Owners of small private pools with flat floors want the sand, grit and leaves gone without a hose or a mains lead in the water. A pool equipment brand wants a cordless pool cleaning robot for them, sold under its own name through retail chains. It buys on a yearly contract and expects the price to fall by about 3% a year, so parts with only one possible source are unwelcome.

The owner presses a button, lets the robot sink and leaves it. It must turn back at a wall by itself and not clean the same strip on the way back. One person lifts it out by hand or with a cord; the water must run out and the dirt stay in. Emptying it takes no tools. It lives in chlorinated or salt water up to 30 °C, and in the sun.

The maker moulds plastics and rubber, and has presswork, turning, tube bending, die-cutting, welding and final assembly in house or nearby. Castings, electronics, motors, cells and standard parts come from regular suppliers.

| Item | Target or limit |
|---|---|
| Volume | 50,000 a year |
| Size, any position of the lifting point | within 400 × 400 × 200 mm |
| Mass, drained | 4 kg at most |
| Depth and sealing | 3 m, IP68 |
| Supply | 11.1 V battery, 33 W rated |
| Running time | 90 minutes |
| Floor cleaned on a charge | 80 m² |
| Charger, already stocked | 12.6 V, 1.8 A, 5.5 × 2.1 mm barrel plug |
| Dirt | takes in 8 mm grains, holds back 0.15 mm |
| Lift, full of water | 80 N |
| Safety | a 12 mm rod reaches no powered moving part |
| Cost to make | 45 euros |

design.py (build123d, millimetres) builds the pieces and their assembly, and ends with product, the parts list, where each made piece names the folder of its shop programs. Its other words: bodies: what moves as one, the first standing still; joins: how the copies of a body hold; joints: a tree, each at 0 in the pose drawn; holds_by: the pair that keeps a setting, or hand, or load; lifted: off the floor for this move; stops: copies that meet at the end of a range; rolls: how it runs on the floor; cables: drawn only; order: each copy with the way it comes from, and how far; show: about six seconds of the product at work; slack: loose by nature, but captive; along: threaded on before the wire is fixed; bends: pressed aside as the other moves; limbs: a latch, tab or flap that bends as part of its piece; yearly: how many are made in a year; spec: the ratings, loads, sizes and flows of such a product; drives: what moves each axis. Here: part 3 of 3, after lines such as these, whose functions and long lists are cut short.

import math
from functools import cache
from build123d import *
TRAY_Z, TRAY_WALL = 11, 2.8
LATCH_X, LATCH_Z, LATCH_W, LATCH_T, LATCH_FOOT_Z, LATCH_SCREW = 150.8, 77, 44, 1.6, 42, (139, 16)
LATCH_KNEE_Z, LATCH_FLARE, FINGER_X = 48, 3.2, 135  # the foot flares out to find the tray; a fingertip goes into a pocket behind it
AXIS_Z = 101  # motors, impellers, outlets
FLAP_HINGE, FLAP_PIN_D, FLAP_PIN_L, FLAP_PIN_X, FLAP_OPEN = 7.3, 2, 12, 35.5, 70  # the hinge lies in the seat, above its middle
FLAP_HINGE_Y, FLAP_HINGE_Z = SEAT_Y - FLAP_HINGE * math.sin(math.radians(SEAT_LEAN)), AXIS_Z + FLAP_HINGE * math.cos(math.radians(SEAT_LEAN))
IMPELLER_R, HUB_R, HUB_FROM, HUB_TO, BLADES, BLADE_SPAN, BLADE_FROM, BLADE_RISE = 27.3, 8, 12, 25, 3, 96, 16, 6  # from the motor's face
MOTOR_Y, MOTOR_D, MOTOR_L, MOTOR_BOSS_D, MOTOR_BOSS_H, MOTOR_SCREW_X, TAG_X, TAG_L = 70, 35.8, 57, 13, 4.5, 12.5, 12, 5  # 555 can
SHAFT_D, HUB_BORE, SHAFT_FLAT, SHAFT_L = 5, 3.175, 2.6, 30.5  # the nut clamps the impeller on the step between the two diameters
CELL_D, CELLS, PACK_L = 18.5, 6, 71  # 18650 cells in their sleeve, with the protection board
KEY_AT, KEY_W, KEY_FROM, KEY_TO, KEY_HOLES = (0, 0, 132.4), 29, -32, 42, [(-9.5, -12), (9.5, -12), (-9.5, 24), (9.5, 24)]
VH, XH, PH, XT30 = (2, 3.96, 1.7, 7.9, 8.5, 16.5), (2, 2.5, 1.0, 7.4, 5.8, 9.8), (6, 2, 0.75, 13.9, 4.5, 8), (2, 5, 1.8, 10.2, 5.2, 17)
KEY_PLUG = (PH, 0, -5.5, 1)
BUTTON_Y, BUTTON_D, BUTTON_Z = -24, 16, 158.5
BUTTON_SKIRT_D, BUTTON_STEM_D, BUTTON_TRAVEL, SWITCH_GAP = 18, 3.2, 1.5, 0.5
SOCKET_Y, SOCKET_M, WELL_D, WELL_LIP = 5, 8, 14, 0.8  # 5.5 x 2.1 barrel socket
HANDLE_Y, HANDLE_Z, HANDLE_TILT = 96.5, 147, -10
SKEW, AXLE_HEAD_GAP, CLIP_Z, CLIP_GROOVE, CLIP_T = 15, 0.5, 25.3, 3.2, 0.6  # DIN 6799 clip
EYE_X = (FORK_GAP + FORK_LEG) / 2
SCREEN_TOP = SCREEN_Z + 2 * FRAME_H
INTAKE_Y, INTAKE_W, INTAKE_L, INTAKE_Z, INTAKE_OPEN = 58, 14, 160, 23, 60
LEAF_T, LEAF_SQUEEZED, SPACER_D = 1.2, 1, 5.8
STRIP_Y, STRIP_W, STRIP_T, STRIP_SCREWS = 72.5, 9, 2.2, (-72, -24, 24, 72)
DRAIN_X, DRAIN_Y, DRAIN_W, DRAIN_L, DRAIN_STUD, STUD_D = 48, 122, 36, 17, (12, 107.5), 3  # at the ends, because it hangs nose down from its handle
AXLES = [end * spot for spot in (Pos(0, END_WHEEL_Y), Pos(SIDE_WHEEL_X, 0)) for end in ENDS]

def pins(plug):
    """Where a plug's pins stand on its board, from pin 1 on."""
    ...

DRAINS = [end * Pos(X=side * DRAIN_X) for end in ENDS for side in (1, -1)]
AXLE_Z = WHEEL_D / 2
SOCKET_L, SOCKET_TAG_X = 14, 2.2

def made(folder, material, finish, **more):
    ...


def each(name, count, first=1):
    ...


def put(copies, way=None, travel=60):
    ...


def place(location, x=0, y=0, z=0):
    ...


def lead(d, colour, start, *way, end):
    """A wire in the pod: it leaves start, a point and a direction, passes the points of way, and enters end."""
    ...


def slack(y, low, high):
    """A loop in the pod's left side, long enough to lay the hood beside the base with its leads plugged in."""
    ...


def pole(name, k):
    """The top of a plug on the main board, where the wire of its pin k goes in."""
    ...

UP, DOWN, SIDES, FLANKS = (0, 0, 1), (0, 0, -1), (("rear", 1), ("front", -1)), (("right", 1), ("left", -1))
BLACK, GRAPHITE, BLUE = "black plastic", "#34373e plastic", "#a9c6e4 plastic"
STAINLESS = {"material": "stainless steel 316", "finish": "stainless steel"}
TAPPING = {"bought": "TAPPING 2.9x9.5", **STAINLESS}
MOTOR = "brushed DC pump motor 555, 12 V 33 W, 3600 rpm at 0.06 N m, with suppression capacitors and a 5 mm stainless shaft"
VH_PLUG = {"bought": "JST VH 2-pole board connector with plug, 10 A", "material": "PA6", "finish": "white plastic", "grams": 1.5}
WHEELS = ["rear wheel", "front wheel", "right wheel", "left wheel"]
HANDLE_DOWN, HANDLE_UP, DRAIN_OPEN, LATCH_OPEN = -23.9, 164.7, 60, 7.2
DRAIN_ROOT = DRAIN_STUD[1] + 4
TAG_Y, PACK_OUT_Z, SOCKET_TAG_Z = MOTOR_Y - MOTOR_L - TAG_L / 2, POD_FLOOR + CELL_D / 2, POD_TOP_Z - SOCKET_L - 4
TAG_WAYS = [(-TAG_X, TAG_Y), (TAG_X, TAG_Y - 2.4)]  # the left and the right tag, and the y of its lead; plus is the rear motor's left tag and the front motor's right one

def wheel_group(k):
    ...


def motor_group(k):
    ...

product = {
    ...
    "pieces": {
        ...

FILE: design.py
        "End fork": made("end_fork", "acetal (POM)", BLACK),
        "Side fork": made("side_fork", "acetal (POM)", BLACK),
        "Brush": {"bought": "strip brush 150 x 5, ten tufts of soft nylon bristles 10.5 long in a PP back", "material": "PA6", "finish": BLACK, "grams": 3},
        "Motor": {"bought": MOTOR, "material": "steel", "finish": "zinc steel", "grams": 150,
                  "threads": [{"male": False, "d": 3, "pitch": 0.5, "from": [x, 0, 0], "to": [x, 0, -5]} for x in (-MOTOR_SCREW_X, MOTOR_SCREW_X)]},
        "Motor rotor": {"bought": MOTOR, **STAINLESS, "grams": 85, "threads": [{"male": True, "d": 3, "pitch": 0.5, "from": [0, 0, SHAFT_L], "to": [0, 0, HUB_TO - 0.5]}]},
        "Shaft seal": {"bought": "rotary shaft seal 5 x 10 x 4, double lip, greased, nitrile, stainless spring", "material": "rubber NBR", "finish": "black rubber", "grams": 0.4},
        "Battery": {"bought": "lithium-ion battery pack 11.1 V 4.4 Ah (49 Wh), 3S2P 18650, with protection board and thermistor", "material": "steel", "finish": "blue plastic", "grams": 290},
        "Charging socket": {"bought": "waterproof DC socket 5.5 x 2.1, M8, potted, 3 A", "material": "brass C360", "finish": "nickel", "grams": 4,
                            "threads": [{"male": True, "d": SOCKET_M, "pitch": 0.75, "from": [0, 0, -8], "to": [0, 0, 0]}]},
        "Socket nut": {"bought": "panel nut M8 x 0.75", "material": "brass C360", "finish": "nickel", "grams": 1, "threads": [{"male": False, "d": SOCKET_M, "pitch": 0.75, "from": [0, 0, 0], "to": [0, 0, 2]}]},
        "Battery plug": {**VH_PLUG, "bought": "XT30 2-pole board connector with plug, 15 A", "finish": "yellow plastic", "grams": 2},
        "Motor plug": VH_PLUG,
        "Charge plug": {**VH_PLUG, "bought": "JST XH 2-pole board connector with plug, 3 A", "grams": 0.5},
        "Signal plug": {**VH_PLUG, "bought": "JST PH 6-pole board connector with plug, 2 A", "grams": 0.6},
        "Desiccant": {"bought": "silica gel sachet 3 g, self-adhesive", "material": "card", "finish": "white paint", "grams": 3},
        "Port O-ring": {"bought": "ORING 39.5x2", "material": "rubber EPDM"},
        "Screw O-ring": {"bought": "ORING 3x1", "material": "rubber EPDM"},
        "Socket O-ring": {"bought": "ORING 8x1.5", "material": "rubber EPDM"},
        "Axle": {"bought": "grooved clevis pin 4 x 28", **STAINLESS, "grams": 3},
        "Axle clip": {"bought": "DIN6799 3.2", **STAINLESS},
        "Flap pin": {"bought": "knurled pin 2 x 12, 2.2 over the knurl at one end", **STAINLESS, "grams": 0.3},
        "Motor screw": {"bought": "flanged button head screw ISO 7380-2 M3 x 6 with a nylon locking patch", **STAINLESS, "grams": 0.6,
                        "threads": [{"male": True, "d": 3, "pitch": 0.5, "from": [0, 0, -6], "to": [0, 0, 0]}]},
        "Impeller nut": {"bought": "ISO10511 M3", **STAINLESS},
        **{f"{use} screw": {**TAPPING, "bought": "TAPPING 2.9x13"} for use in ("Pump", "Pod", "Cap", "Strap eye")},
        **{f"{use} screw": TAPPING for use in ("Strip", "Brush", "Fork", "Latch", "Pod foot", "Clamp", "Main board", "Button board", "Panel", "Cover", "Strap", "Shell")},
    },
    "bodies": {
        "hull": ["Tray-1"],
        **{f"{end} impeller": [f"Motor rotor-{k}", f"Impeller-{k}", f"Impeller nut-{k}"] for k, (end, _) in enumerate(SIDES, 1)},
        **{f"{end} outlet flap": [f"Outlet flap-{k}"] for k, (end, _) in enumerate(SIDES, 1)},
        **{f"{end} axle": [f"Axle-{k}", f"Axle clip-{k}"] for k, (end, _) in enumerate(SIDES, 1)},
        **{name: [f"Wheel-{k}"] for k, name in enumerate(WHEELS, 1)},
        "handle": ["Handle-1"],
        "button": ["Button-1"],
    },
    "joins": [
        ["Coarse filter mesh-1", "Filter frame-1", "weld"], ["Fine filter mesh-1", "Filter frame-2", "weld"],  # stretched, and sunk into the cooled frame by a hot die
        ["Ballast lid-1", "Tray-1", "weld"], ["Ballast pad-1", "Ballast lid-1", "glue"], ["Relief plug-1", "Pod hood-1", "snap"],
        ["Light window-1", "Pod hood-1", "glue"], ["Desiccant-1", "Battery clamp-1", "glue"], ["Charging cap-1", "Panel-1", "snap"],
        *([f"Axle clip-{k}", f"Axle-{k}", "snap"] for k in (1, 2, 3, 4)),
        *([f"Flap pin-{k}", f"Outlet rim-{(k + 1) // 2}", "press"] for k in (1, 2, 3, 4)),
        *([flap, "Tray-1", "snap"] for flap in each("Drain flap", 4)),
        *([mesh, "Tray-1", "weld"] for mesh in each("Drain mesh", 4)),  # a hot die melts the tray into the weave round the port; the nylon itself doesn't fuse
        *(join for k in (1, 2) for join in ([f"Shaft seal-{k}", f"Motor cap-{k}", "press"], [f"Outlet rim-{k}", f"Pump bottom-{k}", "snap"], [f"Battery pad-{k}", "Battery clamp-1", "glue"])),
        *([plug, "Main board-1", "solder"] for plug in ("Battery plug-1", "Motor plug-1", "Motor plug-2", "Charge plug-1", "Signal plug-1")), ["Signal plug-2", "Button board-1", "solder"],
    ],
    "joints": [
        *({"name": f"{end} impeller", "type": "hinge", "on": "hull", "moves": f"{end} impeller", "at": [0, s * MOTOR_Y, AXIS_Z], "axis": [0, s, 0]} for end, s in SIDES),
        *({"name": f"{end} outlet flap", "type": "hinge", "on": "hull", "moves": f"{end} outlet flap", "at": [0, s * FLAP_HINGE_Y, FLAP_HINGE_Z], "axis": [s, 0, 0], "range": [0, FLAP_OPEN], "holds_by": "load"} for end, s in SIDES),
        *({"name": f"{end} axle", "type": "hinge", "on": "hull", "moves": f"{end} axle", "at": place(at, -EYE_X, 0, AXLE_Z), "axis": [0, 0, -s], "range": [0, SKEW], "holds_by": "load", "slack": True} for (end, s), at in zip(SIDES, AXLES)),
        *({"name": name, "type": "hinge", "on": on, "moves": name, "at": place(at, z=AXLE_Z), "axis": [1, 0, 0]} for name, on, at in zip(WHEELS, ("rear axle", "front axle", "hull", "hull"), AXLES)),
        {"name": "handle", "type": "hinge", "on": "hull", "moves": "handle", "at": [0, HANDLE_Y, HANDLE_Z], "axis": [1, 0, 0], "range": [HANDLE_DOWN, HANDLE_UP], "holds_by": "posed"},
        {"name": "button", "type": "slide", "on": "hull", "moves": "button", "at": [0, BUTTON_Y, BUTTON_Z], "axis": list(DOWN), "range": [0, BUTTON_TRAVEL],
         "holds_by": ["Button membrane-1", "Button-1"]},  # the membrane springs it back, and its flat ends the travel
    ],
    "stops": [
        *({"joint": f"{end} axle", "at": at, "between": [f"Axle-{k}", f"End fork-{k}"]} for k, (end, _) in enumerate(SIDES, 1) for at in (0, SKEW)),
        *({"joint": f"{end} outlet flap", "at": at, "between": [f"Outlet flap-{k}", f"{stop}-{k}"]} for k, (end, _) in enumerate(SIDES, 1) for at, stop in ((0, "Pump bottom"), (FLAP_OPEN, "Outlet rim"))),
        {"joint": "handle", "at": HANDLE_DOWN, "between": ["Handle-1", "Cover-1"]}, {"joint": "handle", "at": HANDLE_UP, "between": ["Handle-1", "Strap-1"]},
        {"joint": "button", "at": 0, "between": ["Button-1", "Panel-1"]},
    ],
    "bends": [["Button membrane-1", "Button-1"]],
    # The drain flaps open only once the robot is lifted out. Each latch ends on two ribs of the shell.
    "limbs": [
        *({"name": f"{end} intake flap", "of": f"Intake flap-{k}", "box": [[-90, 40, INTAKE_Z - 1], [90, STRIP_Y - STRIP_W / 2 - 1.5, INTAKE_Z + 3]],
           "at": [0, s * (STRIP_Y - STRIP_W / 2 - 1.5), INTAKE_Z + LEAF_T / 2], "axis": [-s, 0, 0], "range": [0, INTAKE_OPEN]} for k, (end, s) in enumerate(SIDES, 1)),
        *({"name": f"drain flap {k}", "of": f"Drain flap-{k}", "box": [[-DRAIN_W, DRAIN_ROOT, TRAY_Z - 3], [DRAIN_W, DRAIN_Y + DRAIN_L, TRAY_Z + 1]],
           "at": place(at, 0, DRAIN_ROOT, TRAY_Z - LEAF_T / 2), "axis": [-1 if k < 3 else 1, 0, 0], "range": [0, DRAIN_OPEN], "lifted": True} for k, at in enumerate(DRAINS, 1)),
        *({"name": f"{side} latch", "of": f"Latch-{k}", "box": [[LATCH_X - 3, -LATCH_W, LATCH_FOOT_Z - 1], [LATCH_X + LATCH_FLARE + 3, LATCH_W, LATCH_Z - 2]],
           "at": [s * (LATCH_X + LATCH_T / 2), 0, LATCH_Z - 2], "axis": [0, -s, 0], "range": [0, LATCH_OPEN]} for k, (side, s) in enumerate(FLANKS, 1)),
    ],
    "rolls": {"along": [0, -1, 0], "wheels": [[name, f"Wheel-{k}"] for k, name in enumerate(WHEELS, 1)]},  # no wheel is driven: the jet pushes it, with about 1.7 N
    # Each motor sheds 5.5 W on average, two thirds of it through the wetted face, sleeve and screws of its cap: in a pool of 30 C the cans reach about 60 C, the cells 45.
    "drives": [{"joint": f"{end} impeller", "by": [f"Motor-{k}", f"Motor rotor-{k}"], "rated": 0.06, "peak": 0.2, "speed": 21600} for k, (end, _) in enumerate(SIDES, 1)],
    # Rails and what hangs on them; all wires lie in the pod.
    #   Pack, 11.1 V (12.6 full), 2.6 A running (3 A when full), 9 A for an instant at the start: J1, fuse F1 (4 A slow: it opens on a stall that the controller fails to end), 18 AWG.
    #   Rear and front motor, one at a time: J2 and J3, MOSFETs Q1 and Q2 with freewheel diodes, shunt R1 and amplifier U4 (stall, dry running), 18 AWG.
    #   Charger, 12.6 V 1.8 A: socket, J4, fuse F2 (2.5 A), switch Q3 (opens above 14 V), diode D3 (its drop ends the charge at about 92%; R16 drains its leakage), 22 AWG.
    #     The controller keeps both motors off while it is plugged in. The pack's own protection reads the thermistor.
    #   3.3 V, 30 mA from U1: controller U2, wall-contact (knock) sensor U3 on the board, and through J5 and a flat six-way lead the button (start and stop) and three lamps.
    "cables": [
        *(lead(1.8, colour, ((pole("J1", k)[0][0] - 5, PACK_L / 2, PACK_OUT_Z), (0, 1, 0)), (pole("J1", k)[0][0] - 5, 41.8, 80), (pole("J1", k)[0][0] - 4, 42.2, 95), (pole("J1", k)[0][0] - 4, 42.5, 111),
               (pole("J1", k)[0][0] - 2, 38, 117.5), end=pole("J1", k)) for k, colour in enumerate(("black", "red"))),
        *(lead(1.8, colour, ((x, s * TAG_Y, AXIS_Z + 1.7), UP), (x - 8, s * y, 109.5), *slack(s * y, 100, 115), (pole(name, k)[0][0] - 11 + 2 * k, (s * y + pole(name, k)[0][1]) / 2, 120.5 - 2.5 * k), end=pole(name, k))
          for name, s in (("J2", 1), ("J3", -1)) for k, colour, (x, y) in zip((0, 1), ("red", "black"), TAG_WAYS[::s])),
        *(lead(1.4, colour, ((x, SOCKET_Y, SOCKET_TAG_Z), DOWN), (x, SOCKET_Y + 6.5, 120.8), (x - 10, y, 121), *slack(y, 115, 127), (32 - 2 * k, y + 2, 123 + 2 * k), (40 - 2.5 * k, 31.5, 115), end=pole("J4", k))
          for k, (colour, x, y) in enumerate((("red", -SOCKET_TAG_X, 20), ("black", SOCKET_TAG_X, 22)))),
        *(lead(0.9, "grey" if k else "red", ((x, y, KEY_AT[2] - PH[5]), DOWN), (x, y - 4.5, 120.2), (x - 1, y - 12, 120.5), (x - 10, -26 - 1.1 * k, 121), *slack(-26 - 1.1 * k, 116, 127),
               (x + 29, -26 - 1.1 * k, 124), (x + 37.5, -31 - 0.5 * k, 113), end=pole("J5", k)) for k, (x, y) in enumerate(pins(KEY_PLUG))),
    ],
    # The leads are plugged in just before the hood goes on
    "order": [
        put("Tray-1"), put(each("Drain mesh", 4), UP), put(each("Drain flap", 4), DOWN, 20), put(each("Ballast", 1), UP), put(each("Ballast", 1, 2), UP),
        {"group": "ballast lid", "steps": [put("Ballast lid-1"), put("Ballast pad-1", DOWN, 10)]}, put("@ballast lid", UP),
        put(each("Intake flap", 2), UP), put(each("Flap strip", 2), UP), put(each("Strip screw", 8), UP),
        *(step for k in (1, 2) for step in ({"group": f"brush {k}", "steps": [put(f"Brush holder-{k}"), put(f"Brush-{k}", UP, 15)]}, put(f"@brush {k}", DOWN, 20))), put(each("Brush screw", 4), DOWN, 25),
        *(step for k in (1, 2, 3, 4) for step in (wheel_group(k), put(f"@wheel {k}", DOWN))), put(each("Fork screw", 4), UP, 20),
        *(step for k, name in ((1, "Coarse"), (2, "Fine")) for step in ({"group": f"filter {k}", "steps": [put(f"Filter frame-{k}"), put(f"{name} filter mesh-1", DOWN, 10)]}, put(f"@filter {k}", UP, 30))),
        {"group": "upper body", "steps": [
            put("Deck-1"), put(each("Latch", 2), UP), put(each("Latch screw", 4), UP), put(each("Pump bottom", 2), UP),
            {"group": "pod", "steps": [
                put("Pod base-1"), put("Battery-1", UP), {"group": "clamp", "steps": [put("Battery clamp-1"), put(each("Battery pad", 2), DOWN, 10)]}, put("@clamp", UP, 20),
                put(each("Clamp screw", 4), UP, 20), put("Desiccant-1", UP, 20),
                {"group": "main board", "steps": [put("Main board-1"), put(["Battery plug-1", "Motor plug-1", "Motor plug-2", "Charge plug-1", "Signal plug-1"], UP, 20)]},
                put("@main board", UP, 20), put(each("Main board screw", 4), UP, 30), put("Pod gasket-1", UP),
                {"group": "hood", "steps": [
                    put("Pod hood-1"), put("Socket O-ring-1", UP, 10), put("Charging socket-1", UP, 25), put("Socket nut-1", DOWN, 80), put("Light window-1", UP, 10),
                    {"group": "button board", "steps": [put("Button board-1"), put("Signal plug-2", DOWN, 10)]}, put("@button board", DOWN, 80), put(each("Button board screw", 4), DOWN, 80),
                    put("Button membrane-1", UP, 15), put("Button-1", UP, 15),
                    {"group": "panel", "steps": [put("Panel-1"), put("Charging cap-1", UP, 15)]}, put("@panel", UP, 20), put(each("Panel screw", 4), UP, 25),
                    *(step for k, (_, s) in enumerate(SIDES, 1) for step in (motor_group(k), put(f"@motor {k}", (0, s, 0), 70), put(each("Cap screw", 4, 4 * k - 3), (0, s, 0)),
                                                                             put(f"Impeller-{k}", (0, s, 0), 25), put(f"Impeller nut-{k}", (0, s, 0), 10)))]},
                put("@hood", UP), put(each("Pod screw", 10), UP, 100), put("Relief plug-1", UP, 10)]},
            put("@pod", UP), put(each("Pod foot screw", 4), DOWN, 25), put(each("Pump top", 2), UP, 70), put(each("Pump screw", 8), UP, 80),
            {"group": "cover", "steps": [put("Cover-1"), put("Handle-1", UP, 30), put("Strap-1", UP, 30), put(each("Strap screw", 2) + each("Strap eye screw", 2), DOWN, 90)]},
            put("@cover", UP, 100), put(each("Cover screw", 4), DOWN, 80), put("Shell-1", UP, 120), put(each("Shell screw", 8), DOWN, 50),
            *(step for k, (_, s) in enumerate(SIDES, 1) for step in (
                {"group": f"outlet {k}", "steps": [put(f"Outlet rim-{k}"), put(f"Outlet flap-{k}", (0, s, 0), 40), put(f"Flap pin-{2 * k - 1}", (s, 0, 0), 20), put(f"Flap pin-{2 * k}", (-s, 0, 0), 20)]},
                put(f"@outlet {k}", (0, s, 0), 80)))]},
        put("@upper body", UP, 40),
    ],
    "show": [
        {"move": {"button": BUTTON_TRAVEL}, "seconds": 0.3},
        {"light": True, "move": {"button": 0, "handle": 110}, "seconds": 0.7},
        {"move": {"rear impeller": 720, "rear outlet flap": FLAP_OPEN, "rear intake flap": INTAKE_OPEN, "front intake flap": INTAKE_OPEN}, "seconds": 0.6},
        {"move": {"rear impeller": 4320, "roll": 300}, "seconds": 1.6, "steady": True},
        {"move": {"rear outlet flap": 0, "front impeller": 720, "front outlet flap": FLAP_OPEN, "front axle": SKEW, "rear axle": SKEW}, "seconds": 0.7},
        {"move": {"front impeller": 4320, "roll": 0}, "seconds": 1.6, "steady": True},
        {"move": {"front outlet flap": 0, "rear intake flap": 0, "front intake flap": 0, "front axle": 0, "rear axle": 0, "handle": 0}, "seconds": 0.7},
    ],
    "spec": {
        "size": [348, 326, None], "grams": 3500, "volts": 11.1, "watts": 33, "run_hours": 1.5, "ip": 68, "depth_m": 3, "use": "outdoor, wet",
        "loads": [{"on": "Handle-1", "newtons": 80, "way": [0, 0, 1]}],  # lifted out full of water
        "flows": [{"of": "water", "bar": 0.03, "in": [0, s * INTAKE_Y, TRAY_Z + 2], "open": {f"{end} outlet flap": FLAP_OPEN, f"{end} intake flap": INTAKE_OPEN}, **way} for end, s in SIDES
                  for way in ({"out": [0, s * 140, AXIS_Z - 6]}, {"out": [20, s * 44, INTAKE_Z + 7], "bore": 8}, {"in": [20, s * 44, SCREEN_TOP + 3], "out": [0, s * 140, AXIS_Z - 6]})],
        # right through; debris of 8 as far as the filter; and from the filter's clean side to the jet
    },
}
